**Hand-over: rice server for canteen and bento counters**

I spent the lunch rush with a canteen operator who serves rice bowls by hand. Portions vary, the rice clumps and cools, and one person does nothing but scoop. They want a countertop machine that keeps cooked rice hot, loosens it and drops a weighed portion into a bowl at the press of a button. We expect to build 2,000 a year.

What they need:

- **Space:** no more than 450 mm wide, 600 mm deep and 700 mm high when closed. A shelf hangs 1,200 mm above the counter, and filling must work under it.
- **Mass:** two people carry it, so 40 kg at most, empty.
- **Rice:** 8 kg of cooked rice in one filling, kept above 65 °C for four hours.
- **Portions:** 50 to 510 g, with at least six preset weights on buttons. At the peak, 600 portions of 250 g an hour.
- **Bowls:** up to 125 mm tall, with a foot up to 125 mm across. Staff must see where to put the bowl.
- **Supply:** 100 V, 50/60 Hz, 360 W at most.
- **Cleaning:** everything that touches rice comes out every evening without tools and goes to the sink. Staff then wipe the inside with wet hands, so nothing live may be within reach.
- **Safety:** opening or removing anything that uncovers moving parts must stop them.
- **Abuse:** staff will stand a full 15 kg rice box on top.

The room is steamy, and starch gets everywhere.

On our side: we are a food-machine builder. The tool room can take on moulds at this volume, but no blanking dies for sheet metal. Assembly is by hand, and we have no bay for welding frames.

## Design

## What six seconds and 8 kg ask for

At 600 portions an hour, each has 6 s. If a drop takes 0.6 s, 5.4 s remain to refill: 250 / 5.4 = 46 g/s. At about 0.7 kg/L, 8 kg needs 11.4 L. The hard load cases are a jammed feed shaft, a 15 kg box on the lid, and wet hands in the empty well.

## Where the rice lies, and where it is weighed

| Choice | Option | At the brief's limits | Result |
|---|---|---|---|
| Storage | Funnel straight above the beaters | 459 to the beaters' top + about 170 of funnel + 55 of lid = 684 mm | Just fits, but all 8 kg rests on the beaters, and the flow is hard to cut off at a weight |
| | Level trough, pushed forward to the beaters | 609.5 mm high | Chosen |
| Weighing | In the bowl | The operator waits 5.4 s for 250 g | Loses |
| | In a bucket, filled ahead | The operator waits 0.6 s for 250 g | Chosen |
| Drives | Feed motor in line with its shaft | 147 + 85 = 232 mm from the middle; 225 allowed | Too wide with a centred hopper |
| | Motors turned inward, with gears | 197 mm from the middle | Chosen |

Two feed shafts, 105 mm apart, push rice under a hood to two beaters. The hood keeps the stored rice off them. The beaters throw it loose into a two-leaf bucket above the bowl.

## Pushing and loosening

Dragging all 80 N of rice at the 50 mm fingertips would take 80 × 0.05 = 4 N m. A 30 W motor with a 100:1 gearhead gives 6 × 48/40 × 0.9 = 6.5 N m for both shafts, at 2500/100 × 40/48 = 21 rpm. The driver's current limit ends a jam at 8 N m, and the controller backs off. If one finger takes it all, 161 N acts 28 mm beyond the weakest section of 150 mm³: about 30 MPa. Hot acetal yields at about 40. The blades' sharp corner at the hub isn't in that sum; it needs a fillet, and then a jam test.

That jam puts 236 N on a 72 mm gear. The outer of its two 6001 bearings carries 236 × 24/8 = 708 N, well under its static rating of about 2.4 kN.

The beaters have a 20 W motor and 15:1: 0.076 × 15 × 0.9 × 60/40 × 0.9 = 1.4 N m, or 42 N at a 33 mm wing tip. They turn at 111 and 167 rpm in opposite directions. What clumped rice demands must be tested.

## A bucket nothing leans on

The leaves hang from two 8 mm shafts, linked by gear sectors. One spring shuts both: 10 N × 19.6 mm = 0.2 N m a leaf. Half of 510 g, at most 42 mm from the pivot, pushes back with 0.1 N m.

A cam opens them in one turn and then stands clear, so no drive force reaches the 10 kg load cell while it weighs. The gearmotor gives 0.015 × 50 × 0.75 = 0.56 N m; the cam needs an estimated 0.22. The bucket holds about 0.77 L of loosened rice, so portions over 300 g drop in two halves.

## Heat outside, food inside

A seamless, earthed pan surrounds the trough, with heater mats of 140 and 40 W and foam outside. At 85 °C it should pass about 30 W to rice that loses about 21; both are estimates. With 4.8 A at 24 V and 85 % efficiency, the peak is 180 + 136 = 316 W.

With the food parts out, the hand meets this pan with the four shaft couplings in its wall, a moulded funnel above and a throat below that drains to a tray. All live parts lie outside. Straight after serving, the pan is still near 85 °C and burns. Its rear wall, which faces the staff, bears a laser-marked hot-surface sign, which the model doesn't show. The display is to say that the pan is safe to touch only when its thermistor reads below 45 °C, since a warning would vanish at switch-off; the wait with the hopper out has to be measured.

The trough slides 8 mm left and frees all four shaft couplings at any angle, without power. A lock plate drops in only when all four are engaged, and the hopper keeps it down.

## A lid that stays where it is left

The lid weighs about 1.5 kg, centred 0.21 m from its hinge: 3.1 N m. Two 3 N m torque hinges hold it, and still give 2 × 3 × 0.8 = 4.8 N m when 20 % weak. With 2 N m each, 3.2 would be left, and a worn pair could drop the lid on a hand. Their square ends press on their seats with about 17 MPa; warm PC-ABS yields at about 40, but its creep under the press fit must be tested.

## Pieces, materials and processes

| Pieces | Material | Process, and what it asks |
|---|---|---|
| Upper shell, rim, lid | PC-ABS | Injection moulded; walls 3 to 3.5 mm, leaning about 2°; slides for hinge seats and fascia window |
| Base, column front, cheeks, fascia | ABS | Injection moulded, 2.5 to 3 mm |
| Chute cover | PC | Injection moulded, drawn forward |
| Hopper, trough, guide, tray, leaves, inner lid | PP | Injection moulded |
| Lid gasket | Silicone | Compression moulded |
| Feed rotors, beaters | Acetal on stainless 304 | Overmoulded; blades taper both ways from the parting |
| Heated pan | Aluminium 5052-H32, annealed before drawing | Three draws, another anneal after the first; R25 corners; hot-surface sign laser-marked |
| Side frames, board plate, panel and motor brackets | Galvanised DX51D, 2 mm | Laser and bend; pressed-in nuts where screws end in them, as 2 mm holds under three turns of M4 thread |
| Base plate; deck, rear panel | S235; DC01 | Laser, powder coat |
| Drive plate | Stainless 304, 4 mm | Laser; gear-train seats bored in one set-up |
| Scale shelf, carrier | Stainless 304, 2 mm | Laser and bend |
| Bearing housings, stub shafts | 6061-T6; stainless 303 | Turned |
| Gears | C45, phenolic laminate | Turned, hobbed |
| Sectors; cam | Acetal and PA6; zinc | Moulded; die cast |

Laser cutting needs no blanking dies, and the frame is screwed together. The pan needs drawing dies; who makes them must be settled before release. Motors, driver cards, power supply, load cell, display, switches, hinges, heaters and bearings are bought.

## Keeping mains and signals apart

Mains climbs at the rear on the right and signals on the left; grommets line the sheet's round cable holes. Reed switches at lid, chute cover, hopper and right cheek lie in series with a relay that cuts the motors' 24 V and the heater relay's input. The cheek's switch sits on the drive plate, opposite a magnet in the cheek; its lead crosses at the front and stays more than 50 mm from the mains. The 24 V supply plug fits no other header on the controller.

## Building and servicing it

1. Base plate, feet, base and side frames.
2. The scale, built aside on its shelf; column front; the drive plate with motors and idlers.
3. Deck, throat, board plate, heated pan, then bearing cartridges and gears.
4. Electronics, shell, fascia and rim.
5. Food parts, lid, cheeks and rear panel; then a serving test.

For service, four rear screws free the panel and both cheeks. Each evening the chute cover pulls off its magnets, thumb nuts free the leaves, thumb screws the inner lid, and the hopper, lock, trough, guide and tray lift or slide out.

## Against the brief

- **Closed size:** met; 394 × 526 × 609.5 mm of 450 × 600 × 700, under 590 deep with the cord that lies behind it.
- **Under the shelf:** met; the lid swings to 1,046 mm of 1,200.
- **Mass:** met, 32 kg of 40.
- **8 kg of rice:** met by estimate; about 13 L × 0.7 = 9 kg.
- **65 °C for four hours:** to be tested.
- **50 to 510 g:** range met, in two drops above 300 g; how exactly the flow cuts off at 50 g is to be tested. Seven preset keys.
- **600 an hour:** to be tested; the flow of 46 g/s is unproven, and must be higher still, since the scale needs part of the 5.4 s to settle.
- **Bowls:** met; 147 mm above the recess floor, whose flat is 140 mm wide, for 125 each way. A spotlight marks the place.
- **Supply:** met, 316 W of 360 at the peak, at 50 and 60 Hz alike.
- **Washing without tools:** missed in part; the two shutter shafts and the chute's inside stay in and are wiped in place. All else that touches rice comes out by hand. Does the buyer accept the wiping? If not, the chute needs a liner that comes out forward in two halves, and the shafts a release by hand, both still to be worked out.
- **Nothing live in reach:** met in the well. In the chute a sealed switch and the spotlight can be touched, both insulated and at 24 V.
- **Steam and starch:** open; the well is closed, but the column draws room air past its boards, and the mains rocker is unsealed. It needs a sealed rocker and coated boards, then a steam test.
- **Stop on opening:** open; the power is cut at lid, cover, hopper and right cheek; how fast the shafts stop must be measured, and a second relay added in case one sticks. The cheek needs a screwdriver, but it covers gears, which would run on bare without its switch.
- **15 kg on the lid:** to be tested; about 17 MPa in the ribs.

Weak spots, which stay open:

- The hood slopes at only 45°, to save hopper volume; rice may cling to it. If it does, the slope must be steeper.
- A hand from below can still touch the leaves, which shut with about 4 N each at their edges. How hard the cam can press them open must be worked out, and its motor's current limit set to suit.
- A rotor that misses its coupling must be turned by hand; whether the staff can do that must be tried with them.
- A few plugs remain interchangeable. A swap reverses no supply, and shows in the serving test; their leads still need marking.

## What waits for the buyer

The moulds of the chute and the gear sectors wait for the buyer's answer on wiping. The model that follows has neither the chute's liner nor the shafts' release by hand.

design.py (build123d, millimetres) builds the pieces and their assembly, and ends with product, the parts list, where each made piece names the folder of its shop programs. Its other words: bodies: what moves as one, the first standing still; joins: how the copies of a body hold; joints: a tree, each at 0 in the pose drawn; holds_by: the pair that keeps a setting, or hand, or load; stops: copies that meet at the end of a range; couples: gears, screws, belts and cables; followers: pushed along until they touch; springs: their two ends; cables: drawn only; order: each copy with the way it comes from, and how far; show: about six seconds of the product at work; beside: lies by the product; carries: the load of its use; yearly: how many are made in a year; spec: the ratings, loads, sizes and flows of such a product; drives: what moves each axis; tools: tool points with their payload. Part 1 of 4:

FILE: design.py
"""Countertop rice portioning robot: heated hopper, two feed shafts, two beaters and a weighing shutter."""

from functools import cache
from math import acos, atan2, cos, degrees, radians, sin, sqrt, tan

from build123d import *


X, Y, Z = Vector(1, 0, 0), Vector(0, 1, 0), Vector(0, 0, 1)
SIDES = (1, -1)


def polar(centre, radius, angle):
    return centre[0] + radius * cos(radians(angle)), centre[1] + radius * sin(radians(angle))


def both(*points):
    """Each point, and its twin across the middle plane."""
    return [(side * p[0], *p[1:]) for p in points for side in SIDES]


def grid(across, along, centre=(0, 0)):
    return [(centre[0] + u * across / 2, centre[1] + v * along / 2) for u in SIDES for v in SIDES]


# Plans of the covers: half width, front, rear, front corner, rear corner, radius of the bowed front
BASE_PLAN = (197, -219, 263, 48, 26, 690)
BAND_PLAN = (197, -237.5, 263, 46, 32, 1560)
SHELL_PLAN = (182, -226, 249, 31, 20, 1560)
WALL, SHELL_WALL, THIN_WALL, SHEET, SEAM = 3, 3.5, 2.5, 2, 0.3
DRAFT, BAND_DRAFT = 2, 1.8

# Base
FOOT_D, FOOT_H, FEET = 25, 12, both((168.5, -176), (168.5, 238))
PLATE_T = 3
PLATE_TOP = FOOT_H + PLATE_T
BASE_LOW, BASE_TOP, PLINTH_TOP, BASE_EDGE, PLINTH_COVE = 14, 34.5, 45.5, 5, 9
BOWL_Y, BOWL_R, BOWL_FLOOR, BOWL_SLOPE = -143, 73, 25.5, 52
GRIP_Y, GRIP_LONG, GRIP_TOP = 90, 95, 26
STUDS_ON_BASE = both((117, -18))
RAIL_X, RAIL_Y, RAIL_W, RAIL_H = 145, (-135, 199), 12, 6

# Column and chute
COLUMN_HALF, COLUMN_FRONT, COLUMN_REAR, COLUMN_R, KNEE_Z, SEAM_X = 175.5, 3, 244.5, 21, 154, 155
COLUMN_LOW, DECK_Z = PLINTH_TOP + 0.2, 308
DECK_TOP = DECK_Z + SHEET
CHUTE_Y, CHUTE_HALF, CHUTE_LOW, CHUTE_FLARE, CHUTE_SPLAY, CHUTE_FALL = -188.5, 107, 179, 15.5, 5.5, 2.6
CHUTE_BLEND, BAND_BLEND = 4, 3.5
COVER_FRONT, COVER_LEAN, COVER_BOW, COVER_R = -217, 4, 1200, 14
COVER_WINDOW = both((92, 273.5)) + both((76, 170))[::-1]
CATCHES = both((108, 243))
GUARD_REED, GUARD_MAGNET = (-114, 268), (-114, 261)  # the magnet faces one end of the reed
ROCKER_X, ROCKER_Y, ROCKER_Z, POCKET_W, POCKET_H = 139, -5, 178, 23, 34
ROCKER_CUT_OUT = (13, 19.2)  # the standard cut-out of a 19 x 13 snap-in rocker
PANEL_Y, PANEL_T = 243, 1.2
CHEEK_PEGS, CHEEK_PEG_D, CHEEK_LUG_X, CLIP_T = ((60, 95), (-72, 268)), 9.8, 141, 0.6
CHUTE_LUGS, CHUTE_LUG_W, CHUTE_LUG_HOLE, CLIP_REACH = both((130, -169)), 16, 5, 5.5  # each wing of the chute hangs from the deck
VENT_X, VENT_Z, VENT_SLOT, VENT_PITCH, VENT_COUNT = -47, 132.5, (4, 17), (8.3, 20.4), (13, 6)
CORD_PLATE, CORD_AT, FUSE_AT, PLUG_AT = (94, 177), (109, 181), (82, 170), (-20, 290, 13)

# Upper shell, rim and lid
BAND_LOW, BAND_TOP, BAND_RISE, SHELL_TOP, RIM_TOP = DECK_Z, 400, 5, 544, 553
LID_LOW, LID_TOP, LID_EDGE, LID_NOSE, PANEL_DEEP = 554, 606.5, 15, 33, 1.5
HINGE_Y, HINGE_Z, LUG_X, LUG_W, LUG_R, LID_OPEN = 235.5, 573.5, 160, 16, 11.5, 92
PIN_D, HINGE_TIP, HINGE_BARREL, HINGE_HEAD_D, HINGE_ENDS, KNURL = 6, 9.5, 10, 13.5, (117, 176), 0.08  # torque hinges: tip and barrel are square
HINGE_RIB_X, HINGE_RIB_PITCH, HINGE_RIBS, HINGE_RIB_R = LUG_W / 2 + 2.6, 9.8, 4, 10
PADS, PAD_SIZE, PAD_PEG = both((117.5, -134)), (64, 42), 20
OVAL_Y, OVAL_SIZE = -171.5, (26, 15)
TAB_X, TAB_Y, TAB_W, TAB_LOW, TAB_HOLE, TAB_HOLE_Z = -172, -160, 27, 540, 4, 549
UPSTAND_Y, UPSTAND_TOP, LID_REAR_LOW = 247.2, 560, 568
INNER_LID_Z, INNER_LID_TOP, LID_BOSSES = 560, 585, grid(160, 245, (0, 15))  # centred on the mouth, so the inner lid fits either way round
LID_SHOULDER, LID_SLOT = (5, 2.5), (7.5, 5.5)  # the thumb screws seat on their inserts, and the inner lid slides on their shoulders
FLANGE_OUT, FLANGE_T, GASKET_T, LIP_LOW, LIP_REACH = 8, 2, 1.2, 556, 5.4  # the hopper's brim bends the lip up by 0.5 when cold and 1.7 when hot
POSTS, POST_D = both((166, -190), (166, 212)), 12
SPIGOT_LOW, RIBS_ACROSS, RIBS_ALONG = 528, [LID_BOSSES[1][1] + 35 * k for k in range(-1, 9)], range(-120, 121, 40)
FINGER_RECESS, FINGER_AT, FINGER_FLOOR = (40, 70), (153, 15), 541  # under the hopper's brim

# Fascia
FASCIA_Z, FASCIA_HALF, FASCIA_PROUD = (382, 535), (179, 175), 1
SCREEN_Y, SCREEN_Z, BEZEL, BEZEL_T, WINDOW = -224, 484, (116, 74), 5.5, (94, 40)
BAY_BLEND, LEDGE_BLEND = 3, 1.8
BEZEL_GRID = (88, 54)
SPEAKER_AT, SPEAKER_D = (-95, -21), 28
LEDGE_Y, LEDGE_Z, LEDGE_TIP, LEDGE_LOW, LEDGE_HALF = -246, 411, -263, 389, 124
KEY_PLATE, KEY_PLATE_T, KEY_PITCH, KEY_D, KEY_TRAVEL, LAMP_OFF = (240, 41), 1.5, 30, 22, 1, 7
KEY_DOME, LAMP_D = 1, 3.6
MEMBRANE_T, BUTTON_D, BUTTON_TOP = 1, 9, 1.2
KEYS = [(k - 3) * KEY_PITCH for k in range(7)]
KEY_BOARD, KEY_BOARD_Z, BOARD_T = (222, 27), -8, 1.6
KEY_BOSSES = both((105, 9), (75, -9), (45, 9), (15, -9))

# Frame
FRAME_X, FRAME_FRONT, FRAME_FOOT, FRAME_STEP, FLANGE = 138, 20, 226, 50, 20
SHELF_TOP, SHELF_REAR, PARTITION_Y = 175, 154, -52
BOARD_PLATE_Y, BRACKET_Y = 158, -196
SPOT_AT, SPOT_TILT, SPOT_THREAD, SPOT_L = (-26, 181), 37, 12, 12  # it lights the middle of the bowl's recess

# Hopper and rotors
TROUGH_LOW, TROUGH_TOP, SOCKET_Z, NECK_TOP = 341.5, 468, 458, 471
TROUGH_HALF, TROUGH_FRONT, TROUGH_REAR, OUTLET_REAR, TROUGH_DRAFT = 101, -159, 185.5, -43, 1
MOUTH, MOUTH_R, BRIM = (150, -175, 205), 25, 10
HOPPER_MAGNET, MAGNET_SLIT = (-156, -70), (1.2, 26)
HOOD_AT, HOOD_L, HOOD_RIB_Y, HOOD_FINS = (-36, 402), 170, -125, range(-80, 81, 40)  # its lip, from which it rises forward at 45 degrees
RAMP_HALF, RAMP_ANGLE = 67, 60  # the trough's outlet between its two ramps, and their slope
GUIDE_LOW, GUIDE_TOP, GUIDE_HALF, GUIDE_Y, GUIDE_REAR, TIP_GAP = 281, 341, (39, 73), (-161, -91.5), -41, 4
FIN_X, FIN_Y, FIN_PLAY = 62, (-150, -75), 0.6  # the guide's feet
TROUGH_SHIFT = 8  # so far to the left, the trough's four tangs are out of their jaws
CRADLE_PLAN, CRADLE_R, CRADLE_COVE, CRADLE_TOP, CRADLE_T = (122, -176, 197), 25, 6, 456, 1.5  # right wall, front, rear; the left wall stands further out by the shift
CRADLE_SPACERS, SPACER_H, CRADLE_HOLE = [(x, y) for y in (-24, 165) for x in (112, -112 - TROUGH_SHIFT)], 30, 38
CRADLE_Z, CRADLE_FRONT, CRADLE_REAR = DECK_TOP + SPACER_H, CRADLE_PLAN[1] - CRADLE_T, CRADLE_PLAN[2] + CRADLE_T
CRADLE_SIDES = {1: CRADLE_PLAN[0] + CRADLE_T, -1: -CRADLE_PLAN[0] - CRADLE_T - TROUGH_SHIFT}
DRAIN, THROAT, THROAT_SPOUT = (105, -164.5, -37), (107, -167, -35), (80, -166.5, -62)  # half width, front, rear
BULB_H, BULB_LEG, BULB_WALL, BULB_SQUEEZE = 6, 5, 1.5, 1.2  # the cradle squeezes the throat's seal by 20 %
THROAT_LOW, THROAT_FOOT, THROAT_KNEE, THROAT_TOP = 305, 312, 328, CRADLE_Z - BULB_H + BULB_SQUEEZE
TRAY, TRAY_CHIMNEY, TRAY_LOW, TRAY_TOP, CHIMNEY_TOP, TRAY_T = (88, -176, -54), (55, -161, -90), 286, 300, 303, 2
RUNNER_X, RUNNER_Y, RUNNER_L, RUNNER_PITCH, RUNNER_LIP, RUNNER_HOLE = TRAY[0] + SHEET, -98, 84, 60, 14, 12
LOCK_Y, LOCK_LOW, LOCK_TOP, LOCK_PLAY, LOCK_FEET, LOCK_GRIP = (-140, 156), 356, 486, 0.3, (-95, 151), (80, 18)
EDGE_SEAL_T, EDGE_SEAL_H, EDGE_SQUEEZE, FUNNEL_LOW, FUNNEL_WALL = 2, 6, 0.4, 449, 2.3
GUIDE_PIN, GUIDE_PIN_Y, GUIDE_PIN_Z, CHANNEL_X = (6, 20), -12, (356, 440), 116
MAT_T, FOAM_T, FLOOR_MAT, REAR_MAT, MAT_Y, MAT_Z, MAT_WINDOW = 1.5, 12, (180, 190), (180, 60), 75, 415, (100, 34)
FLOOR_FOAM, REAR_FOAM, FOAM_R, SIDE_FOAM_Z, FOAM_HOLE = (196, 200), (190, 66), 5, 403, 42
LEFT_FOAM, RIGHT_FOAM, SIDE_FOAM_REAR = (312, 90), (214, 90), 170
THERMISTOR_AT, THERMOSTAT_AT, THERMAL_FUSE_AT, THERMOSTAT_EARS, LUG_HOLE = (-36, 70), (0, 75), (34, 80), 24, 4.7
FEED_R, BEATER_R, HUB_D, HUB_ENDS = 50, 33, 21, (-81, 97)
FINGERS, WINGS = [7 + 16.5 * k for k in range(-5, 6)], [8 + 19 * k for k in range(-4, 5)]
CORE_D, CORE_END, CORE_BORE, CORE_BORE_L, TANG_T, TANG_FROM = 15, 114, 10.2, 22, 6, 106.5
FEED_JOURNAL, BEATER_JOURNAL = 13.8, 12.8  # a feed rotor doesn't enter a beater's bush
SEAT_D, SEAT_BOSS, SEAT_ENDS, END_PLAY = 20, 26, {1: 104, -1: 112}, 0.4
BUSH_COLLAR, BUSH_COLLAR_L, BUSH_BARB, BARB_L, KNOB_D, KNOB_L, KNOB_EDGE = 24, 2, 0.4, 0.9, 30, 4, 1
O_RING, RING_GROOVE, RING_AT = (16, 2), (16.8, 2.65), 8

# Gear trains on the drive plate: (y, z) of each axis
MODULE, GEAR_W, BACKLASH, LEAD_IN, GEAR_X = 1.5, 14, 0.15, 0.5, 152
PINION, WHEEL, BIG_WHEEL = 40, 48, 60
FEED_Z, FEED_SPACING = 398, 105
FEED_1 = (25, FEED_Z)
FEED_2 = (FEED_1[0] + FEED_SPACING, FEED_Z)
FEED_IDLER = polar(FEED_1, MODULE * WHEEL, -degrees(acos(FEED_SPACING / 2 / (MODULE * WHEEL))))
FEED_MOTOR = polar(FEED_IDLER, MODULE * (WHEEL + PINION) / 2, -80)
BEATER_1 = (-70, 370)
BEATER_2 = polar(BEATER_1, MODULE * (BIG_WHEEL + PINION) / 2, 131.4)
BEATER_IDLER = polar(BEATER_1, MODULE * (BIG_WHEEL + WHEEL) / 2, -60)
BEATER_MOTOR = polar(BEATER_IDLER, MODULE * (WHEEL + PINION) / 2, -50)
ROTORS, IDLERS, MOTORS = (FEED_1, FEED_2, BEATER_1, BEATER_2), (FEED_IDLER, BEATER_IDLER), (FEED_MOTOR, BEATER_MOTOR)
DRIVE_T = 4
DRIVE_FACE = FRAME_X + DRIVE_T
CHEEK_REED, CHEEK_MAGNET = (DRIVE_FACE, -48, 242), (DRIVE_FACE + 7, -41, 242)  # the right cheek's guard: the magnet faces one end of the reed
FEED_BEARING, BEATER_BEARING, BEARING_W = (12, 28), (10, 26), 8  # 6001 and 6000: bore, outside
KEY_SIZES, KEY_L, KEY_PLAY = {12: (4, 2.5, 1.8), 10: (3, 1.8, 1.4)}, 12, 0.06  # DIN 6885: width, depth in the shaft, depth in the hub
HOUSING_X, HOUSING_L, HOUSING_D, HOUSING_FLANGE, HOUSING_PCD, RETAINER_T = 123, 24, 34, 50, 42, 1
HOUSING_END = HOUSING_X + HOUSING_L
SEAL = (15, 24, 5)  # lip seal
JAW_X, JAW_D, JAW_L, JAW_FLOAT, SLOT_W, SLOT_DEEP, SLOT_LEAD = 107.5, 25, 15, 1.5, TANG_T + 0.1, 7, 1.6
STUB_X, JAW_PIN, JAW_PIN_X = 115, (4, 24), 118.5
PIN_PRESS = 0.02  # the ISO 2338 pins of stubs and shutter shafts are pressed into holes reamed so much smaller
MOTOR_SQUARE, MOTOR_PCD, MOTOR_PILOT = 60, 70, 24
IDLER_SPIGOT, IDLER_COLLAR, IDLER_THREAD = 10, 18, 13

# Shutter and scale
SECTOR_TEETH, SECTOR_Y, SECTOR_T, SECTOR_BORE, LEAF_SWING = 56, -24, 4, 8.03, 47
PIVOT_X, PIVOT_Z, SHAFT_D = MODULE * SECTOR_TEETH / 2, 268, 8
LEAF_L, LEAF_HALF, LEAF_LOW, LEAF_HIGH, LEAF_SEAM, PRONG_X = 108, 65, 190, 262, 0.08, 76
LEAF_Y = (BOWL_Y - LEAF_L / 2, BOWL_Y + LEAF_L / 2)
LEAF_HUBS = (LEAF_Y[0] - 4, LEAF_Y[1] + 6)
SHAFT_Y, SHAFT_THREAD, CROSS_PIN_D, CROSS_PIN_Y, CLIP_Y = (LEAF_HUBS[0] - 12, 46), 5, 3, -32, 37.2
DRIVE_PIN_Y, DRIVE_PIN_L = LEAF_HUBS[1] - 2.5, 18
CARRIER_Y, CARRIER_Z, CARRIER_HALF, CARRIER_SEAT = (-42, 42), 201, 53, 11
CELL, CELL_HOLES, CELL_PITCH, CELL_SEAT = (30, 130, 22), (12, 118), 15, 24
SPRING_ARM, SPRING_LEAN, SPRING_Y, SPRING_PEG, SPRING_D = 20, 12, -31.5, 7, 12
SPRING_X, SPRING_Z = polar((PIVOT_X, PIVOT_Z), SPRING_ARM, -90 - SPRING_LEAN)
CAM_AT, CAM_THROW, CAM_R, CAM_PEG, CAM_Y, CAM_PARK = polar((-PIVOT_X, PIVOT_Z), 48, 210), 19.5, 33, 12, -12, 324
CAM_HUB, CAM_BORE, CAM_SCREW_Z = 16, 6.02, -6
ARM_L, ARM_ANGLE, SENSOR_ANGLES = 72, 231, (100, 232)
OVERLOAD_DOWN, OVERLOAD_UP, OVERLOAD_GAP = (0, 26), (28, 26), 0.5

# Electrics on the board plate: (x, z) of each middle
BOARD_FACE = BOARD_PLATE_Y + SHEET
CONTROLLER_AT, CONTROLLER, CONTROLLER_HOLES, STANDOFF_H = (-55, 232), (130, 104), (120, 94), 10
DRIVERS_AT, DRIVER, DRIVER_HOLES = [(-88, 112), (-22, 112)], (55, 72), (47, 64)
SUPPLY_AT, SUPPLY = (68, 124), (97, 129, 41)
FILTER_AT, BLOCK_AT, RELAY_AT, EARTH_AT, POLE_PITCH = (104, 258), (68, 258), (36, 262), (118, 208), 9
POLES = [BLOCK_AT[1] + (k - 1.5) * POLE_PITCH for k in range(4)]
CABLE_WAYS, DECK_WAYS, FRAME_WAY, SHELL_WAY, WAY_D = [(26, 211), (54, 214)], [(-100, 222), (70, 222)], (205, 178), (-165, -110), 22
GUARD_WAY, GUARD_WAY_D = (-122, -148), 12
GUARD_PLUGS, GUARD_PLUG, HEATER_PLUG_AT, INLET_PLUG_AT, MAINS_CONNECTOR = [(-128, 480), (-128, 350), (128, 350)], (8, 24, 7), (20, 222), (100, 125), (30, 14, 10)
# Plugs on the controller: ways, and the place on the board as seen from the rear. Headers of one series and size have their supply on the same pins
SOCKETS = {"feed": (7, 33, -45), "beater": (7, -33, -45), "shutter": (2, -58, -16), "cell": (6, -52, 2), "open": (4, -54, 14), "shut": (4, -54, 26), "heater": (3, -44, 45),
           "interlock": (5, -2, 45), "keys": (6, 17, 45), "display": (4, 38, 45)}  # JST XH
SMALL_SOCKETS = {"thermistor": (2, -30, 45), "spot": (3, -16, 45)}  # JST PH
KEY_SOCKETS = {"controller": (6, -15, 6), "speaker": (2, -75, 6)}
PLUG_WAYS, SMALL_PLUG_WAYS = (2, 3, 4, 5, 6, 7), (2, 3)
XH_HIGH, PH_HIGH, VH_HIGH = 10, 8, 16.5  # header and plug, mated
SUPPLY_SOCKET, VH_PITCH, VH_HOLE = (-54, -29.5), 3.96, 1.7  # the 24 V inlet is the only JST VH, so its lead fits no other header
SUPPLY_PINS = [(SUPPLY_SOCKET[0] + side * VH_PITCH / 2, SUPPLY_SOCKET[1]) for side in SIDES]

SCREEN = Plane((0, SCREEN_Y, SCREEN_Z), X, -Y).rotated((-DRAFT, 0, 0))
LEDGE = Plane((0, LEDGE_Y, LEDGE_Z), X, (0, -1, 1))
CAM_PLANE = Plane((CAM_AT[0], 0, CAM_AT[1]), X, -Y)
SPOT = Plane((0, *SPOT_AT), X, (0, -sin(radians(SPOT_TILT)), -cos(radians(SPOT_TILT))))
HOUSING_HOLES = [polar((0, 0), HOUSING_PCD / 2, a) for a in (90, 210, 330)]
BEZEL_BOSSES = grid(*BEZEL_GRID)

# Screws, by their job: standard, the way the heads face, and where each head bears
SCREWS = {
    "Rail screw": ("ISO7045 M4x8", Z, [(x, y, PLATE_TOP) for x, y in both((RAIL_X, -110), (RAIL_X, 175))]),
    "Base screw": ("TAPPING 4.2x16", -Z, [(x, y, FOOT_H) for x, y in both((125, -170), (170, -50), (182, 190))]),
    "Frame screw": ("ISO7045 M4x8", -Z, [(x, y, FOOT_H) for x, y in both((126, 45), (126, 125), (126, 205))]),
    "Right shelf screw": ("ISO7045 M4x8", X, [(FRAME_X, y, 159) for y in (45, 135)]),
    "Left shelf screw": ("ISO7045 M4x8", -X, [(-FRAME_X, y, 159) for y in (45, 135)]),
    "Plate screw": ("ISO7045 M4x8", Y, [(x, BOARD_FACE, 160) for x in (-100, -45, 8)]),
    "Hanger screw": ("ISO7045 M4x8", Z, [(x, 171, DECK_TOP) for x in (-80, 80)]),
    "Drive plate screw": ("ISO7045 M4x10", X, [(DRIVE_FACE, y, z) for y, z in ((45, 199), (145, 199), (145, 245), (145, 290))]),
    "Angle screw": ("ISO7045 M4x10", X, [(DRIVE_FACE, y, 293) for y in (-106, -80)]),
    "Motor screw": ("ISO7045 M4x12 with locking patch", X, [(DRIVE_FACE, *polar(m, MOTOR_PCD / 2, a)) for m in MOTORS for a in (45, 135, 225, 315)]),
    "Idler screw": ("ISO7045 M4x12 with locking patch", -X, [(FRAME_X - 1, *at) for at in IDLERS]),
    "Housing screw": ("ISO7380 M4x10 with locking patch", X, [(HOUSING_END + RETAINER_T, y + u, z + v) for y, z in ROTORS for u, v in HOUSING_HOLES]),
    "Gear screw": ("ISO7045 M4x8 with locking patch", X, [(GEAR_X + GEAR_W + 1, *at) for at in ROTORS + MOTORS]),
    "Front screw": ("TAPPING 4.2x13", Y, [(x, FRAME_FRONT + SHEET, z) for x, z in both((148, 70), (148, 135))]),
    "Deck screw": ("ISO7045 M4x8", Z, [(x, y, DECK_TOP) for x, y in both((126, -93), (126, 148), (126, 222))]),
    "Chute screw": ("ISO7045 M4x12", Z, [(x, y, DECK_TOP) for x, y in CHUTE_LUGS]),
    "Runner screw": ("ISO7045 M4x8", Z, [(x, y, DECK_TOP) for x, y in grid(2 * (RUNNER_X + RUNNER_HOLE), RUNNER_PITCH, (0, RUNNER_Y))]),
    "Post screw": ("ISO7045 M4x12", -Z, [(x, y, DECK_Z) for x, y in POSTS]),
    "Spacer screw": ("ISO7045 M4x8", -Z, [(x, y, DECK_Z) for x, y in CRADLE_SPACERS]),
    "Cradle screw": ("ISO7045 M4x8 with sealing ring", Z, [(x, y, CRADLE_Z + CRADLE_T) for x, y in CRADLE_SPACERS]),
    "Bracket screw": ("ISO7045 M4x8", Z, [(x, -183, DECK_TOP + SHEET) for x in (-105, -40, 40, 105)]),
    "Spot screw": ("ISO7045 M3x6", -Z, [(x, 5, SHELF_TOP - 2 * SHEET) for x in (-22, 22)]),
    "Fascia screw": ("TAPPING 4.2x13", Y, [(x, BRACKET_Y + SHEET, z) for x, z in both((70, 472), (134, 511))]),
    "Display screw": ("TAPPING 2.2x6.5", -SCREEN.z_dir, [SCREEN.from_local_coords((u, v, -THIN_WALL - BOARD_T)) for u, v in BEZEL_BOSSES]),
    "Key board screw": ("TAPPING 2.9x9.5", -LEDGE.z_dir, [LEDGE.from_local_coords((u, v, KEY_BOARD_Z - BOARD_T)) for u, v in KEY_BOSSES]),
    "Rim screw": ("ISO7045 M4x20", Z, [(x, y, RIM_TOP) for x, y in POSTS]),
    "Panel screw": ("ISO7045 M4x12", Y, [(x, PANEL_Y + PANEL_T + 1, z) for x, z in both((146.5, 66), (146.5, 201))]),
    "Cell screw": ("ISO4762 M6x16", -Z, both((CELL_PITCH / 2, CELL_HOLES[1], SHELF_TOP - SHEET))),
    "Carrier screw": ("ISO4762 M6x16", Z, both((CELL_PITCH / 2, CELL_HOLES[0], CARRIER_Z + SHEET))),
    "Up stop screw": ("ISO4762 M4x40", Z, [(*OVERLOAD_UP, CARRIER_Z + SHEET + OVERLOAD_GAP)]),
    "Down stop screw": ("ISO4762 M4x12", -Z, [(*OVERLOAD_DOWN, SHELF_TOP + 2 - OVERLOAD_GAP - 12)]),
    "Motor bracket screw": ("ISO7045 M4x8", -Z, [(x, 14, SHELF_TOP - SHEET) for x in (-103, -70)]),
    "Shutter motor screw": ("ISO7045 M3x6 with locking patch", -Y, [(x, 0, z) for x, z in (polar(CAM_AT, 15.5, a) for a in (45, 135, 225, 315))]),
    "Sensor screw": ("ISO7045 M3x8", -Y, [(x, -3, z) for x, z in (polar(CAM_AT, 47, a) for a in SENSOR_ANGLES)]),
    "Board screw": ("ISO7045 M3x6", Y, [(x, BOARD_PLATE_Y + STANDOFF_H + BOARD_T, z) for x, z in grid(*CONTROLLER_HOLES, CONTROLLER_AT) + [p for at in DRIVERS_AT for p in grid(*DRIVER_HOLES, at)]]),
    "Unit screw": ("ISO7045 M4x8", Y, [(x, BOARD_FACE + 2, z + side * off) for (x, z), off in ((SUPPLY_AT, 70), (FILTER_AT, 30), (BLOCK_AT, 26), (RELAY_AT, 24)) for side in SIDES]),
}
BOARD_STANDOFFS = [(x, BOARD_PLATE_Y, z) for x, _, z in SCREWS["Board screw"][2]]
SENSOR_STUDS = [THERMISTOR_AT, *both((THERMOSTAT_EARS / 2, THERMOSTAT_AT[1])), THERMAL_FUSE_AT]
CRADLE_EARTH, PANEL_EARTH, DECK_EARTH, BASE_EARTH = (-20, 362), (92, 198), (-35, 232), (100, 215)


def clinched(host, job, grip, side=0):
    """The self-clinching nuts of these screws, on the host's far face: grip is the way from the heads to it."""
    standard, way, points = SCREWS[job]
    return [(host, standard.split()[1][:2], Vector(at) - way * grip, -way) for at in points if at[0] * side >= 0]


# Sheet of 2 mm is too thin to tap: host, size, place and direction of each nut
CLINCH_HOLE = {"M3": 4.2, "M4": 5.4}
NUTS = [
    *[nut for host, side in (("Right frame", 1), ("Left frame", -1)) for nut in clinched(host, "Frame screw", PLATE_T + SHEET, side)],
    *clinched("Left frame", "Deck screw", 2 * SHEET, -1), *clinched("Right frame", "Deck screw", 2 * SHEET, 1)[1:], *clinched("Right frame", "Drive plate screw", DRIVE_T + SHEET),
    *clinched("Deck angle", "Deck screw", 2 * SHEET, 1)[:1], *clinched("Deck angle", "Angle screw", DRIVE_T + SHEET),
    *[nut for job in ("Right shelf screw", "Left shelf screw", "Plate screw", "Spot screw") for nut in clinched("Shelf", job, 2 * SHEET)],
    *clinched("Board plate", "Hanger screw", 2 * SHEET), *clinched("Board plate", "Unit screw", 2 + SHEET), *clinched("Deck", "Bracket screw", 2 * SHEET),
    *clinched("Motor bracket", "Motor bracket screw", 2 * SHEET), *clinched("Motor bracket", "Sensor screw", 3 + SHEET),
    *[nut for host, side in (("Right runner", 1), ("Left runner", -1)) for nut in clinched(host, "Runner screw", 2 * SHEET, side)],
]


# ---------------------------------------------------------------- features

def slope(angle):
    return tan(radians(angle))


def block(xs, ys, zs):
    return Solid.make_box(*(max(v) - min(v) for v in (xs, ys, zs)), Plane((min(xs), min(ys), min(zs))))


def rod(d, at, way, length, draft=0):
    """A round peg or hole from a point; with draft it narrows along its way."""
    plane = Plane(origin=at, z_dir=way)
    return Solid.make_cone(d / 2, d / 2 - length * slope(draft), length, plane) if draft else Solid.make_cylinder(d / 2, length, plane)


def profile(points, plane=Plane.XY):
    """A face through points (u, v); a third number rounds that corner."""
    face = Face(Wire.make_polygon([p[:2] for p in points]))
    for u, v, r in (p for p in points if len(p) > 2 and p[2]):
        face = face.fillet_2d(r, [face.vertices().sort_by_distance((u, v, 0))[0]])
    return plane * face


class Outline(BaseSketchObject):
    """The same as an object of a sketch; mirrored adds the other half across the v axis."""

    def __init__(self, *points, mirrored=False, mode=Mode.ADD):
        super().__init__(profile([*points, *[(-p[0], *p[1:]) for p in points[::-1] if mirrored]]), mode=mode)


def prism(points, plane, start, end):
    return Solid.extrude(profile(points, plane.offset(start)), plane.z_dir * (end - start))


def oblong(half, front, rear, r, z, inset=0, plane=Plane.XY):
    r = max(r - inset, 0.5) if r else 0
    return profile([(half - inset, front + inset, r), (half - inset, rear - inset, r), (inset - half, rear - inset, r), (inset - half, front + inset, r)], plane.offset(z))


def ruled(*faces):
    return Solid.make_loft([face.outer_wire() for face in faces], ruled=True)


def pad(size, r, start, end, draft=0, plane=Plane.XY):
    """A rounded rectangle, raised from start to end, narrowing by its draft."""
    return ruled(*(oblong(size[0] / 2, -size[1] / 2, size[1] / 2, r, z, abs(z - start) * slope(draft), plane) for z in (start, end)))


def plan(sizes, z, inset=0, setback=0):
    """A cover's outline at height z, drawn in all round by inset, and at the front by setback more."""
    half, front, rear, r_front, r_rear, bow = sizes
    half, front, rear, r_front, r_rear, bow = half - inset, front + inset + setback, rear - inset, r_front - inset, max(r_rear - inset, 1), bow - inset
    corner = (half - r_front, front + bow - sqrt((bow - r_front) ** 2 - (half - r_front) ** 2))
    turn, back = degrees(atan2(corner[1] - front - bow, corner[0])), (half - r_rear, rear - r_rear)
    right = [polar(corner, r_front, a) for a in (turn, turn / 2, 0)] + [polar(back, r_rear, a) for a in (0, 45, 90)]
    p, q = [(x, y, z) for x, y in right], [(-x, y, z) for x, y in right]
    arc, line = Edge.make_three_point_arc, Edge.make_line
    return Face(Wire([arc(q[0], (0, front, z), p[0]), arc(*p[:3]), line(p[2], p[3]), arc(*p[3:]), line(p[5], q[5]), arc(*q[:2:-1]), line(q[3], q[2]), arc(*q[2::-1])]))


def drafted(sizes, level, draft, low, high, inset=0):
    """A cover's body, which has these sizes at z = level and leans in above it."""
    return ruled(*(plan(sizes, z, inset + (z - level) * slope(draft)) for z in (low, high)))


def flange(start, end, out, up, leg, t=SHEET, angle=90):
    """A bend of one thickness' radius and its leg, on the edge start-end of a sheet's face; leg counts from the far face."""
    plane = Plane(origin=start, x_dir=out, z_dir=Vector(out).cross(up))
    inner, outer = ([polar((0, t), r, a - 90) for a in (0, angle / 2, angle)] for r in (t, 2 * t))
    tips = [polar(p[2], leg - 2 * t, angle) for p in (inner, outer)]
    edges = [Edge.make_three_point_arc(*inner), Edge.make_three_point_arc(*outer), Edge.make_line(inner[0], outer[0])]
    edges += [Edge.make_line(*ends) for ends in ((inner[2], tips[0]), tips, (tips[1], outer[2]))]
    return Solid.extrude(plane * Face(Wire(edges)), Vector(end) - Vector(start))


def cut(*shapes):
    add(list(shapes), mode=Mode.SUBTRACT)


def keep(shape):
    add(shape, mode=Mode.INTERSECT)


def screw_holes(d, *jobs, depth=14):
    """Holes on the axes of these screws: a tapped hole has the thread's diameter."""
    return [rod(d, Vector(at) + SCREWS[job][1], -SCREWS[job][1], depth) for job in jobs for at in SCREWS[job][2]]


def nut_holes(host):
    return [rod(CLINCH_HOLE[size], at + way, -way, SHEET + 2) for name, size, at, way in NUTS if name == host]


def tapped_end(face, depth):
    """A blind M4 hole in the middle of an end face."""
    with Locations(face):
        Hole(2, depth)
        Hole(1.65, depth + 3)


def boss(d, tip, way, length):
    """A moulded boss, from its free end to its root."""
    return rod(d, tip, way, length, -0.6)


def pilot(size, tip, way, length):
    """A boss's cored hole for a thread-forming screw."""
    return rod(0.83 * size, tip, way, length, 0.55)


def turned(points):
    """A solid of revolution about z through points (radius, z)."""
    return Solid.revolve(profile(points, Plane.XZ), 360, Axis.Z)


def ring(bore, outside, width, edge=0):
    corners = [(outside / 2 - edge, 0), (outside / 2, edge), (outside / 2, width - edge), (outside / 2 - edge, width)] if edge else [(outside / 2, 0), (outside / 2, width)]
    return turned([(bore / 2, 0), *corners, (bore / 2, width)])


def tooth_edges(teeth, angles):
    """Involute teeth of 20 degrees at these angles, from root to root."""
    pitch = MODULE * teeth / 2
    base, root = pitch * cos(radians(20)), pitch - 1.25 * MODULE
    involute = lambda r: degrees(tan(acos(base / r)) - acos(base / r))
    half = lambda r: 90 / teeth - degrees(BACKLASH / 2 / pitch) + involute(pitch) - involute(r)
    radii = (pitch - MODULE, pitch, pitch + MODULE)
    edges, last = [], None
    for a in angles:
        up, down = ([polar((0, 0), r, a + side * half(r)) for r in radii] for side in (-1, 1))
        feet = [polar((0, 0), root, a + side * (half(radii[0]) + degrees(0.3 / root))) for side in (-1, 1)]
        edges += [Edge.make_line(last, feet[0])] if last else []
        edges += [Edge.make_line(feet[0], up[0]), Edge.make_three_point_arc(*up), Edge.make_line(up[2], down[2]), Edge.make_three_point_arc(*down[::-1]), Edge.make_line(down[0], feet[1])]
        last = feet[1]
    return edges


def meshing(centre, teeth, phase, other, other_teeth):
    """The turn at which the other gear's teeth fall into this one's gaps."""
    way, step = degrees(atan2(other[1] - centre[1], other[0] - centre[0])), 360 / other_teeth
    return (way + 180 + ((way - phase) * teeth - 180) / other_teeth + step / 2) % step - step / 2


# ---------------------------------------------------------------- base and column

def bowl_outline(z, grow):
    """The bowl's recess: a U that flares out through the front edge."""
    r, flare = BOWL_R + grow, 36 - grow
    bend = [polar((BOWL_R + 36, -192), flare, a) for a in (180, 200, 220)]
    p, q = ([(side * x, y, z) for x, y in [(r, BOWL_Y), *bend, polar(bend[2], 60, -50)]] for side in SIDES)
    edges = [Edge.make_three_point_arc(p[0], (0, BOWL_Y + r, z), q[0]), Edge.make_line(p[4], q[4])]
    for side in (p, q):
        edges += [Edge.make_line(*side[:2]), Edge.make_three_point_arc(*side[1:4]), Edge.make_line(*side[3:])]
    return Face(Wire(edges))


@cache
def base_body(inset):
    """The base's top with its plinth and bowl recess, drawn in by inset; the room runs out below."""
    top, floor = BASE_TOP - inset, BOWL_FLOOR - inset
    with BuildPart() as body:
        add(drafted(BASE_PLAN, BASE_LOW, DRAFT, BASE_LOW - 5 * inset, top, inset))
        loft([bowl_outline(z, inset / 2 + (z - floor) * slope(BOWL_SLOPE)) for z in (floor, floor + 11)], ruled=True, mode=Mode.SUBTRACT)
        for level, radius in ((floor, 8 + inset), (top, 10 - inset)):
            flat = body.faces().filter_by(Plane.XY).filter_by_position(Axis.Z, level - 0.1, level + 0.1)[0]
            sloping = [e for f in body.faces() if 0.3 < f.normal_at().Z < 0.9 for e in f.edges()]
            fillet([e for e in flat.edges() if e in sloping], radius)
        sides = [e for f in body.faces() if abs(f.normal_at().Z) < 0.1 for e in f.edges()]
        upper = [e for f in body.faces() if f.normal_at().Z > 0.3 for e in f.edges()]
        fillet([e for e in upper if e in sides], BASE_EDGE - inset)
        plinth = [oblong(COLUMN_HALF + 1, COLUMN_FRONT - 1, COLUMN_REAR + 1, COLUMN_R + 1, z, inset + (z - PLINTH_TOP) * slope(5)) for z in (top - 1, PLINTH_TOP - inset)]
        loft(plinth, ruled=True)
        foot = body.faces().filter_by(Plane.XY).filter_by_position(Axis.Z, top - 0.1, top + 0.1)[0].inner_wires()[0]
        fillet(foot.edges(), PLINTH_COVE + inset / 3)
    return body.part


def grips():
    notch = [(GRIP_Y + side * (GRIP_LONG / 2 + 2), BASE_LOW - 2) for side in SIDES] + [(GRIP_Y + side * (GRIP_LONG / 2 - 12), GRIP_TOP, 5) for side in (-1, 1)]
    return [prism(notch, Plane.YZ, side * 190, side * 240) for side in SIDES]


def grip_room(side, grow, lean):
    """The room for the fingers behind a hand notch."""
    corners = lambda g: [(side * x, GRIP_Y + s * (half + g)) for x, half, s in ((200, 52, -1), (168 - g, 36, -1), (168 - g, 36, 1), (200, 52, 1))]
    return ruled(profile(corners(grow), Plane.XY.offset(PLATE_TOP)), profile(corners(grow + lean), Plane.XY.offset(PLINTH_TOP)))


def make_base():
    with BuildPart() as base:
        add(base_body(0))
        cut(base_body(WALL))
        cut(pad((312, 220), 8, PLINTH_TOP - 6, PLINTH_TOP + 1, plane=Plane((0, 124, 0))))  # the frame stands through it
        add([(grip_room(side, 2.2, 0.35) - grip_room(side, 0.8, -0.35)) & base_body(WALL / 2) for side in SIDES])
        cut(*grips())
        add([Pos(x, y, BASE_TOP - 0.5) * turned([(0, 0), (6, 0), (3, 1.5), (0, 1.5)]) for x, y in STUDS_ON_BASE])
        for x, y, _ in SCREWS["Base screw"][2]:  # bosses
            add(boss(8, (x, y, PLATE_TOP), Z, BASE_TOP - PLATE_TOP - 2))
            cut(pilot(4.2, (x, y, PLATE_TOP), Z, BASE_TOP - WALL - PLATE_TOP))
        for y, top in ((-175, BOWL_FLOOR), (-115, BOWL_FLOOR), (-35, BASE_TOP)):  # ribs that stand on the plate
            loft([oblong(60, y - 0.7, y + 0.7, 0, PLATE_TOP), oblong(60, y - 0.7, y + 0.7, 0, top - 2, -0.25)], ruled=True)
    return base.part


def column_side(inset, front_only=False):
    """The column seen from the side: upright to its knee, then forward at 45 degrees."""
    y, top = COLUMN_FRONT + inset, DECK_Z + 20
    knee = KNEE_Z + inset * (sqrt(2) - 1)
    rear = 60 if front_only else COLUMN_REAR - inset
    return [(y, 20), (rear, 20), (rear, top), (y - top + knee, top), (y, knee, 20 + inset)]


@cache
def cheek_body(inset):
    with BuildPart() as body:
        with BuildSketch(Plane.YZ.offset(COLUMN_HALF - inset)):
            Outline(*column_side(inset))
        extrude(amount=-70)
        outer = body.faces().sort_by(Axis.X)[-1]
        fillet([e for e in outer.edges() if e.bounding_box().size.Z > 1], COLUMN_R - inset)
    return body.part


def cheek_limits():
    low, high = COLUMN_LOW, DECK_Z - SEAM
    return prism([(SEAM_X, low), (180, low + 0.3), (180, high - 0.3), (SEAM_X, high)], Plane.XZ, -300, 300)


def lug_holes():
    return [rod(5, (x, PANEL_Y - SHEET - CLIP_T - WALL, z), Y, 40) for x, _, z in SCREWS["Panel screw"][2][::2]]


def cheek(side):
    """Its two pegs push into grommets in the frame, and the rear panel's screws hold its two lugs."""
    middle, tip = PANEL_Y - SHEET - CLIP_T - WALL / 2, FRAME_X - 8
    with BuildPart() as part:
        add(cheek_body(0))
        cut(cheek_body(WALL))
        keep(cheek_limits())
        for at, face in zip(CHEEK_PEGS, (FRAME_X, DRIVE_FACE if side > 0 else FRAME_X)):
            add(boss(CHEEK_PEG_D, (tip, *at), X, COLUMN_HALF - tip - 2))
            add(pad((2.4, 16.6), 0, COLUMN_HALF - 2, face + 1.3, 0.6, Plane((0, *at), Y, X)))
            cut(rod(CHEEK_PEG_D - 3, (tip, *at), X, COLUMN_HALF - WALL - tip, 0.55))
        if side > 0:  # boss for the magnet that faces the reed switch on the drive plate
            add(boss(11, CHEEK_MAGNET, X, COLUMN_HALF - 2 - CHEEK_MAGNET[0]))
            cut(rod(8.1, CHEEK_MAGNET, X, 3), rod(7, CHEEK_MAGNET, X, COLUMN_HALF - WALL - CHEEK_MAGNET[0], 0.6))
        for _, _, z in SCREWS["Panel screw"][2][::2]:
            add(pad((WALL + 0.3, 20), 0, COLUMN_HALF - 8, CHEEK_LUG_X, 0.55, Plane((0, middle, z), Y, X)) & (cheek_body(WALL / 2) + block((0, SEAM_X), (0, 300), (0, 300))))
        cut(*lug_holes())
        if side < 0:
            mirror(about=Plane.YZ, mode=Mode.REPLACE)
    return part.part


def make_right_cheek():
    return cheek(1)


def make_left_cheek():
    return cheek(-1)


def chute_half(y, z):
    return CHUTE_HALF + (z - CHUTE_LOW) * slope(CHUTE_FLARE) + (y - CHUTE_Y) * slope(CHUTE_SPLAY)


def chute_body(inset, front, rear, drop=0):
    """The chute between two depths: it narrows downward and toward the front."""
    ends = []
    for y in (front, rear):
        low, high = CHUTE_LOW - (y - CHUTE_Y) * slope(CHUTE_FALL) - drop, DECK_Z + 20
        ends.append(profile([(side * (chute_half(y, z) - inset), z) for side, z in ((1, low), (1, high), (-1, high), (-1, low))], Plane.XZ.offset(-y)))
    return ruled(*ends)


@cache
def front_body(inset):
    with BuildPart() as body:
        with BuildSketch(Plane.YZ):
            Outline(*column_side(inset, True))
        extrude(amount=COLUMN_HALF, both=True)
        add(chute_body(inset, CHUTE_Y + inset, 0))
        fillet([e for e in body.edges() if min(e.bounding_box().size) > 10 and e.center().Z > KNEE_Z and abs(e.center().Y - COLUMN_FRONT + e.center().Z - KNEE_Z) < 3 * WALL], CHUTE_BLEND + inset)
        pocket = Plane((ROCKER_X, 0, ROCKER_Z), X, -Y)
        cut(pad((POCKET_W + 1.4 * inset, POCKET_H + 1.4 * inset), 2 + 0.7 * inset, -ROCKER_Y - 0.7 * inset, 70, -1, pocket))
    return body.part


def front_limits():
    half, low, high = SEAM_X - SEAM, COLUMN_LOW, DECK_Z - SEAM
    side = prism([(COLUMN_FRONT + WALL, low), (COLUMN_FRONT + WALL, high), (-140, high), (-200, high - 0.7), (-200, low)], Plane.YZ, -200, 200)
    return side & prism([(half, 20), (-half, 20), (-half, -20), (1.8 - half, -200), (half - 1.8, -200), (half, -20)], Plane.XY, 0, 400)


def chute_lug(x, y):
    """A shelf in the corner at the top of a wing, for a clip nut."""
    under = lambda at: DECK_Z - CLIP_T - WALL + 0.1 + (at - y) * slope(0.7)
    edge = lambda at: (at - y) * slope(2) - CHUTE_LUG_W / 2
    front, rear, out = CHUTE_Y + 1, y + CLIP_REACH, 1 if x > 0 else -1
    end = lambda at: profile([(x + out * u, z) for u, z in ((edge(at), under(at)), (CHUTE_LUG_W, under(at)), (CHUTE_LUG_W, DECK_Z), (edge(at), DECK_Z))], Plane.XZ.offset(-at))
    return ruled(end(front), end(rear)) & front_body(WALL / 2)


def make_column_front(drilled=True):
    with BuildPart() as front:
        add(front_body(0))
        cut(front_body(WALL))
        add([chute_lug(x, y) for x, y in CHUTE_LUGS])
        keep(front_limits())
        if drilled:
            cut(*screw_holes(CHUTE_LUG_HOLE, "Chute screw"))
        cut(chute_body(26, CHUTE_Y - 1, CHUTE_Y + 4, 2))
        with BuildSketch(Plane((ROCKER_X, ROCKER_Y, ROCKER_Z), X, -Y)):
            Rectangle(*ROCKER_CUT_OUT)
        extrude(amount=WALL, both=True, mode=Mode.SUBTRACT)
        for x, z in CATCHES:  # cups for the cover's pegs, with a lead-in
            add(rod(16, (x, CHUTE_Y + 1, z), Y, 4, 1))
            add(rod(12, (x, CHUTE_Y + 4, z), Y, 3, 1))
            cut(rod(12, (x, CHUTE_Y, z), Y, 3), rod(15, (x, CHUTE_Y, z), Y, 1.6, 45), rod(8.1, (x, CHUTE_Y, z), Y, 5))
        for x, _, z in SCREWS["Front screw"][2]:  # bosses
            add(boss(8, (x, FRAME_FRONT, z), -Y, FRAME_FRONT - COLUMN_FRONT - 2))
            cut(pilot(4.2, (x, FRAME_FRONT, z), -Y, FRAME_FRONT - COLUMN_FRONT - WALL))
    return front.part

def cover_face(inset):
    """The bowed, leaning front of the smoked cover."""
    lean = Vector(0, -slope(COVER_LEAN), 1)
    return Solid.make_cylinder(COVER_BOW - inset, 300, Plane(Vector(0, COVER_FRONT + COVER_BOW, CHUTE_LOW + COVER_BOW * slope(COVER_LEAN)) - lean * 100, X, lean))


@cache
def cover_body(inset):
    with BuildPart() as body:
        add(chute_body(inset, -240, -150, -inset))
        keep(cover_face(inset))
        front = body.faces().filter_by(GeomType.CYLINDER)[0]
        fillet([e for e in front.edges() if e.bounding_box().size.Z > 50], COVER_R - inset)
        bottom = body.faces().sort_by(Axis.Z)[0]
        fillet(bottom.edges().sort_by(Axis.Y)[:-1], 5 - inset)
    return body.part


def cover_limits():
    return prism([(CHUTE_Y, 100), (CHUTE_Y, DECK_Z - 0.5), (-240, DECK_Z - 1.1), (-240, 100)], Plane.YZ, -200, 200)


def cover_outlet():
    return prism([(98, CHUTE_Y + 1), (92, -206, 5), (-92, -206, 5), (-98, CHUTE_Y + 1)], Plane.XY, 150, CHUTE_LOW + 4.5)


def make_chute_cover():
    with BuildPart() as cover:
        add(cover_body(0))
        cut(cover_body(THIN_WALL))
        keep(cover_limits())
        cut(cover_outlet())
        cut(prism(COVER_WINDOW, Plane.XZ, 200, 240) - cover_face(0.5))  # polished window
        for (x, z), y in [(at, CHUTE_Y + 3) for at in CATCHES] + [(GUARD_MAGNET, CHUTE_Y - SEAM)]:  # chamfered pegs with magnet seats
            add([rod(9.4, (x, y, z), -Y, 1, -45), boss(11.4, (x, y - 1, z), -Y, 40) & cover_face(1.5)])
            cut(rod(8.1, (x, y, z), -Y, 3), rod(7, (x, y, z), -Y, 40, 0.6) & cover_face(THIN_WALL))
    return cover.part


# ---------------------------------------------------------------- upper shell and fascia

def shell_skin(inset, low=360, high=SHELL_TOP + 10):
    return drafted(SHELL_PLAN, SHELL_TOP, DRAFT, low, high, inset)


@cache
def shell_body(inset):
    """Upper shell and waist band, drawn in by inset; the room runs out below."""
    with BuildPart() as body:
        add(drafted(BAND_PLAN, BAND_LOW, BAND_DRAFT, BAND_LOW - 5 * inset, 440, inset))
        split(bisect_by=Plane((0, 13, BAND_TOP - inset)).rotated((BAND_RISE, 0, 0)), keep=Keep.BOTTOM)
        if not inset:
            fillet(body.faces().sort_by(Axis.Z)[-1].edges(), 3)
        add(shell_skin(inset, high=SHELL_TOP - inset))
    return body.part


def band_blend(inset):
    """The cove where the shell rises from the band; it runs out before the fascia."""
    top = Plane((0, 13, BAND_TOP - inset)).rotated((BAND_RISE, 0, 0))
    with BuildPart() as blend:
        add([shell_skin(inset), top * block((-250, 250), (-300, 300), (-1, 0))])
        fillet(blend.faces().filter_by(top).sort_by(Axis.Z)[1].inner_wires()[0].edges(), BAND_BLEND + inset / 2)
        keep(top * prism([(-200, 0), (290, 0), (290, 7), (-130, 7)], Plane.YZ, -240, 240))
        cut(shell_skin(inset + 1))
    return blend.part


def fascia_field(grow=0):
    (low, high), (wide, narrow), r = FASCIA_Z, FASCIA_HALF, 5 + grow
    return prism([(wide + grow, low - grow, r), (narrow + grow, high + grow, r), (-narrow - grow, high + grow, r), (-wide - grow, low - grow, r)], Plane.XZ, 195, 290)


def fascia_window():
    return pad((316, 144), 4, 200, 290, plane=Plane((0, 0, 459), X, -Y))


def mouth(z, inset=0):
    return oblong(*MOUTH, MOUTH_R, z, inset)


def tab_slot(low, high):
    return block((TAB_X - 3.5, TAB_X + 3.5), (TAB_Y - TAB_W / 2 - 4, TAB_Y + TAB_W / 2 + 3), (low, high))


def finger_recesses(grow, floor, top):
    return [Pos(x, y) * pad([size + 2 * grow for size in FINGER_RECESS], 6 + grow, top, floor, 1) for x, y in both(FINGER_AT)]


def shell_mouth():
    notches = [Pos(x, y) * pad([size + 7 for size in FINGER_RECESS], 9, SHELL_TOP - 6, SHELL_TOP, 2) for x, y in both(FINGER_AT)]
    return ruled(mouth(SHELL_TOP - 6, -4.5), mouth(SHELL_TOP, -4.2)) + notches


def make_upper_shell():
    with BuildPart() as shell:
        add([shell_body(0), band_blend(0)])
        cut(shell_body(SHELL_WALL), band_blend(SHELL_WALL))
        cut(fascia_field(SEAM) - shell_skin(THIN_WALL - FASCIA_PROUD + 0.05))  # rebate for the fascia
        cut(fascia_window())
        low, high = SHELL_TOP - SHELL_WALL - 1, SHELL_TOP + 1
        cut(shell_mouth(), tab_slot(low, high), *screw_holes(4.5, "Rim screw"))
        cut(rod(14, (*SHELL_WAY, low), Z, 6))  # way for the rim's guard lead and its plug
    return shell.part


@cache
def fascia_body(inset):
    """The fascia's face, drawn in by inset: the shell's front, less the display's bay, with the button ledge."""
    with BuildPart() as body:
        add(shell_skin(inset - FASCIA_PROUD) & block((-200, 200), (-300, -150), (0, 600)))
        deep, high, half, r = -2.5 - inset, 38 + 0.4 * inset, 121 - 0.4 * inset, 0 if inset else BAY_BLEND
        bay = prism([(deep, -high, r), (deep, high, r), (deep + 20, high + 16), (deep + 20, -high - 24)], Plane(SCREEN.origin, SCREEN.z_dir, -X), -170, 170)
        cut(bay - prism([(half + 5, -inset - 5), (half, -inset, r), (-half, -inset, r), (-half - 5, -inset - 5)], Plane(SCREEN.origin, X, -SCREEN.y_dir), -90, 90))
        top = lambda y: LEDGE_Z + y - LEDGE_Y - inset * sqrt(2)
        tip, root = LEDGE_TIP + inset, -212
        side = prism([(tip, LEDGE_LOW + inset + 0.5), (root, LEDGE_LOW + inset - 2), (root, top(root)), (tip, top(tip))], Plane.YZ, -170, 170)
        above = prism([(side_ * (LEDGE_HALF - 1.2 * inset + (y - LEDGE_TIP) * slope(34)), y) for side_, y in ((1, -270), (1, -200), (-1, -200), (-1, -270))], Plane.XY, 370, 460)
        ledge = (side & above).solid()
        add(ledge.fillet(1.5, ledge.edges().filter_by(lambda e: e.center().Y < root - 1)) if not inset else ledge)
        if not inset:
            fillet(body.edges(Select.NEW), LEDGE_BLEND)
    return body.part


def make_fascia():
    with BuildPart() as fascia:
        add(fascia_body(0))
        cut(fascia_body(THIN_WALL))
        keep(fascia_field())
        cut(pad((WINDOW[0] + 4.4, BEZEL_GRID[1] + 6.3), 2, -4, 1, plane=SCREEN))  # locates the glass and the bezel's bosses
        cut(pad((KEY_BOARD[0] + 4, 23), 2, -20, 16, plane=Plane((0, LEDGE_Y, LEDGE_Z - 1), X, -Y)))
        u, v = SPEAKER_AT
        seat = SCREEN.from_local_coords((u, v, -2))
        add(rod(SPEAKER_D + 3.2, seat, -SCREEN.z_dir, 3) - rod(SPEAKER_D + 0.2, seat, -SCREEN.z_dir, 3))  # speaker seat
        spots = [(i, k) for i in range(-2, 3) for k in range(-2, 3) if abs(i * k) < 4]
        cut(*(rod(2, SCREEN.from_local_coords((u + 4.2 * i, v + 4.2 * k, 0)) - Y, Y, 4) for i, k in spots))
        for x, _, z in SCREWS["Fascia screw"][2]:  # bosses
            add(boss(8, (x, BRACKET_Y, z), -Y, 40) & fascia_body(THIN_WALL / 2))
            cut(pilot(4.2, (x, BRACKET_Y, z), -Y, 40) & fascia_body(THIN_WALL))
    return fascia.part


def bezel_body(inset):
    return pad((BEZEL[0] - 2 * inset, BEZEL[1] - 2 * inset), 3 - inset, -5 * inset, BEZEL_T - inset, 1)


def make_bezel():
    with BuildPart() as bezel:
        add(bezel_body(0))
        fillet(bezel.faces().sort_by(Axis.Z)[-1].edges(), 1)
        cut(bezel_body(2), pad(WINDOW, 1, 0, BEZEL_T + 1))
        for u, v in BEZEL_BOSSES:
            add(boss(5.8, (u, v, 0.1 - THIN_WALL), Z, BEZEL_T + 1))
            cut(pilot(2.2, (u, v, -THIN_WALL), Z, BEZEL_T + 0.5))
    return bezel.part


def make_key_plate():
    with BuildPart() as plate:
        add(pad(KEY_PLATE, 3, 0, KEY_PLATE_T))
        with Locations(*[(x, 0, KEY_PLATE_T) for x in KEYS]):
            Hole(KEY_D / 2)
        for u, v in KEY_BOSSES:
            add(boss(5.6, (u, v, KEY_BOARD_Z), Z, 0.5 - KEY_BOARD_Z))
            cut(pilot(2.9, (u, v, KEY_BOARD_Z), Z, 0.5 - KEY_BOARD_Z))
    return plate.part


def make_key_membrane():
    """Soft, translucent domes that are moulded into the key plate's holes: the keypad has no gap. Each lamp shines through a thin window."""
    r, crown = KEY_D / 2, KEY_PLATE_T + KEY_DOME
    with BuildPart() as key:
        with BuildSketch(Plane.XZ):
            with BuildLine():
                Polyline((r, KEY_PLATE_T), (r, 0), (r + 1.5, 0), (r + 1.5, -MEMBRANE_T), (r - 0.9, -MEMBRANE_T), (r - 1, 0.6), (BUTTON_D / 2 + 0.5, BUTTON_TOP), (0, BUTTON_TOP), (0, crown))
                ThreePointArc((0, crown), (r / 2, crown - KEY_DOME / 4), (r, KEY_PLATE_T))
            make_face()
        revolve(axis=Axis.Z)
        with Locations((0, LAMP_OFF, crown)):
            Hole(LAMP_D / 2, 0.75)
    with BuildPart() as membrane:
        add([Pos(x, 0) * key.part for x in KEYS])
        add([block((x + r, x + KEY_PITCH - r), (-3, 3), (-MEMBRANE_T, 0)) for x in KEYS[:-1]])  # links under the plate
    return membrane.part


def make_button():
    """A cap on its switch's plunger, under the membrane's dome."""
    r = BUTTON_D / 2
    with BuildPart() as button:
        with BuildSketch(Plane.XZ):
            Outline((0, BUTTON_TOP), (r - 0.4, BUTTON_TOP), (r, BUTTON_TOP - 0.4), (r, 0), (2.85, 0), (2.8, -3), (1.9, -3), (1.7, -2.7), (1.7, -1), (1.2, -1), (1.15, 0), (0, 0))
        revolve(axis=Axis.Z)
        cut(pad((1, 6.4), 0, -3, 0, 1))  # slit that makes two jaws of the socket
    return button.part


# ---------------------------------------------------------------- rim and lid

def lug_body(x, inset):
    r, low = LUG_R - inset, RIM_TOP - WALL - 0.5 - inset
    foot = r + (HINGE_Z - low) * slope(1)
    half = lambda z: LUG_W / 2 - inset - (z - RIM_TOP) * slope(0.6)
    side = prism([(HINGE_Y - foot, low), (HINGE_Y + foot, low), (HINGE_Y + r - 0.2, HINGE_Z + r, r - 0.3), (HINGE_Y - r + 0.2, HINGE_Z + r, r - 0.3)], Plane.YZ, x - 20, x + 20)
    return side & prism([(x + s * half(z), z) for s, z in ((1, 540), (1, 590), (-1, 590), (-1, 540))], Plane.XZ, -260, -200)


@cache
def rim_body(inset):
    body = shell_skin(inset, SHELL_TOP - 5 * inset, RIM_TOP - inset)
    return body.fuse(*(lug_body(side * LUG_X, inset) & shell_skin(inset + 0.2, high=600) for side in SIDES))


def square_seat(flats, side, start):
    return pad((flats - KNURL, flats - KNURL), 1, start, LUG_X + 62, plane=Plane((0, HINGE_Y, HINGE_Z), Y, X * side))


def lug_seats():
    """Each hinge's square barrel is keyed in the three walls of its lug: 17 MPa at 3 N m."""
    return [square_seat(HINGE_BARREL, side, LUG_X - LUG_W / 2 - 2) for side in SIDES]


def hinge_seats():
    """Each hinge's square tip is keyed in four ribs of the lid: 17 MPa at 3 N m. Its round head, which carries no torque, shows in the lid's side; it is wide enough to let the barrel in."""
    return [square_seat(HINGE_TIP, side, HINGE_ENDS[0] - 1) + rod(HINGE_HEAD_D - KNURL, (side * LUG_X, HINGE_Y, HINGE_Z), X * side, 62) for side in SIDES]


def funnel(inset, past=0):
    """The well's upper half, drawn in by inset: from the mouth down into the cradle's edge seal."""
    skirt = lambda z: cradle_plan(z, EDGE_SEAL_T - EDGE_SQUEEZE + inset + (CRADLE_TOP - z) * slope(1))
    return ruled(skirt(FUNNEL_LOW - past), skirt(CRADLE_TOP + 6 + inset / 3), mouth(SPIGOT_LOW + inset / 3, inset - 3.6), mouth(RIM_TOP - 1 + past, inset - 3.9 - past / 80))


def make_rim():
    with BuildPart() as rim:
        add(rim_body(0))
        cut(rim_body(WALL))
        add([funnel(0), *finger_recesses(THIN_WALL, FINGER_FLOOR - THIN_WALL, RIM_TOP - 1)])
        cut(funnel(FUNNEL_WALL, 2), *finger_recesses(0, FINGER_FLOOR, RIM_TOP + 1))
        cut(tab_slot(RIM_TOP - 4, RIM_TOP + 1))
        add([boss(9, (x, y, SHELL_TOP), Z, 7) for x, y in POSTS])
        for x, front in both((LUG_X - 6.9, 187), (LUG_X + 6.9, 192), (LUG_X + 14, 192)):  # ribs from the rear screws to the lugs
            add(ruled(*(Pos(x, 0) * oblong(half, front, 260, 0, z) for half, z in ((1.65, SHELL_TOP), (1.75, RIM_TOP - 1)))) & shell_skin(1))
        for y in (219, 241):  # ribs from lug to lug
            loft([oblong(LUG_X - 6.9, y - half, y + half, 0, z) for half, z in ((0.9, SHELL_TOP), (1.05, RIM_TOP - 1))], ruled=True)
        add(Pos(0, UPSTAND_Y) * pad((2 * LUG_X - LUG_W + 2, 2.6), 0, RIM_TOP - 1, UPSTAND_TOP, 2))  # upstand from lug to lug
        cut(*screw_holes(4.5, "Rim screw"))
        add([Pos(x, y) * pad((2.2, 20), 1, RIM_TOP - 1, LID_LOW) for x, y in both((180.3, -177), (180.3, 205))])  # rests for the lid
        for x, in both((LUG_X,)):  # a middle wall in each lug
            add(ruled(*(Pos(x, 0) * oblong(half, HINGE_Y - LUG_R - 2, 260, 0, z) for half, z in ((1, RIM_TOP - 1), (1.35, HINGE_Z + LUG_R)))) & rim_body(WALL / 2))
        cut(*lug_seats())
    return rim.part
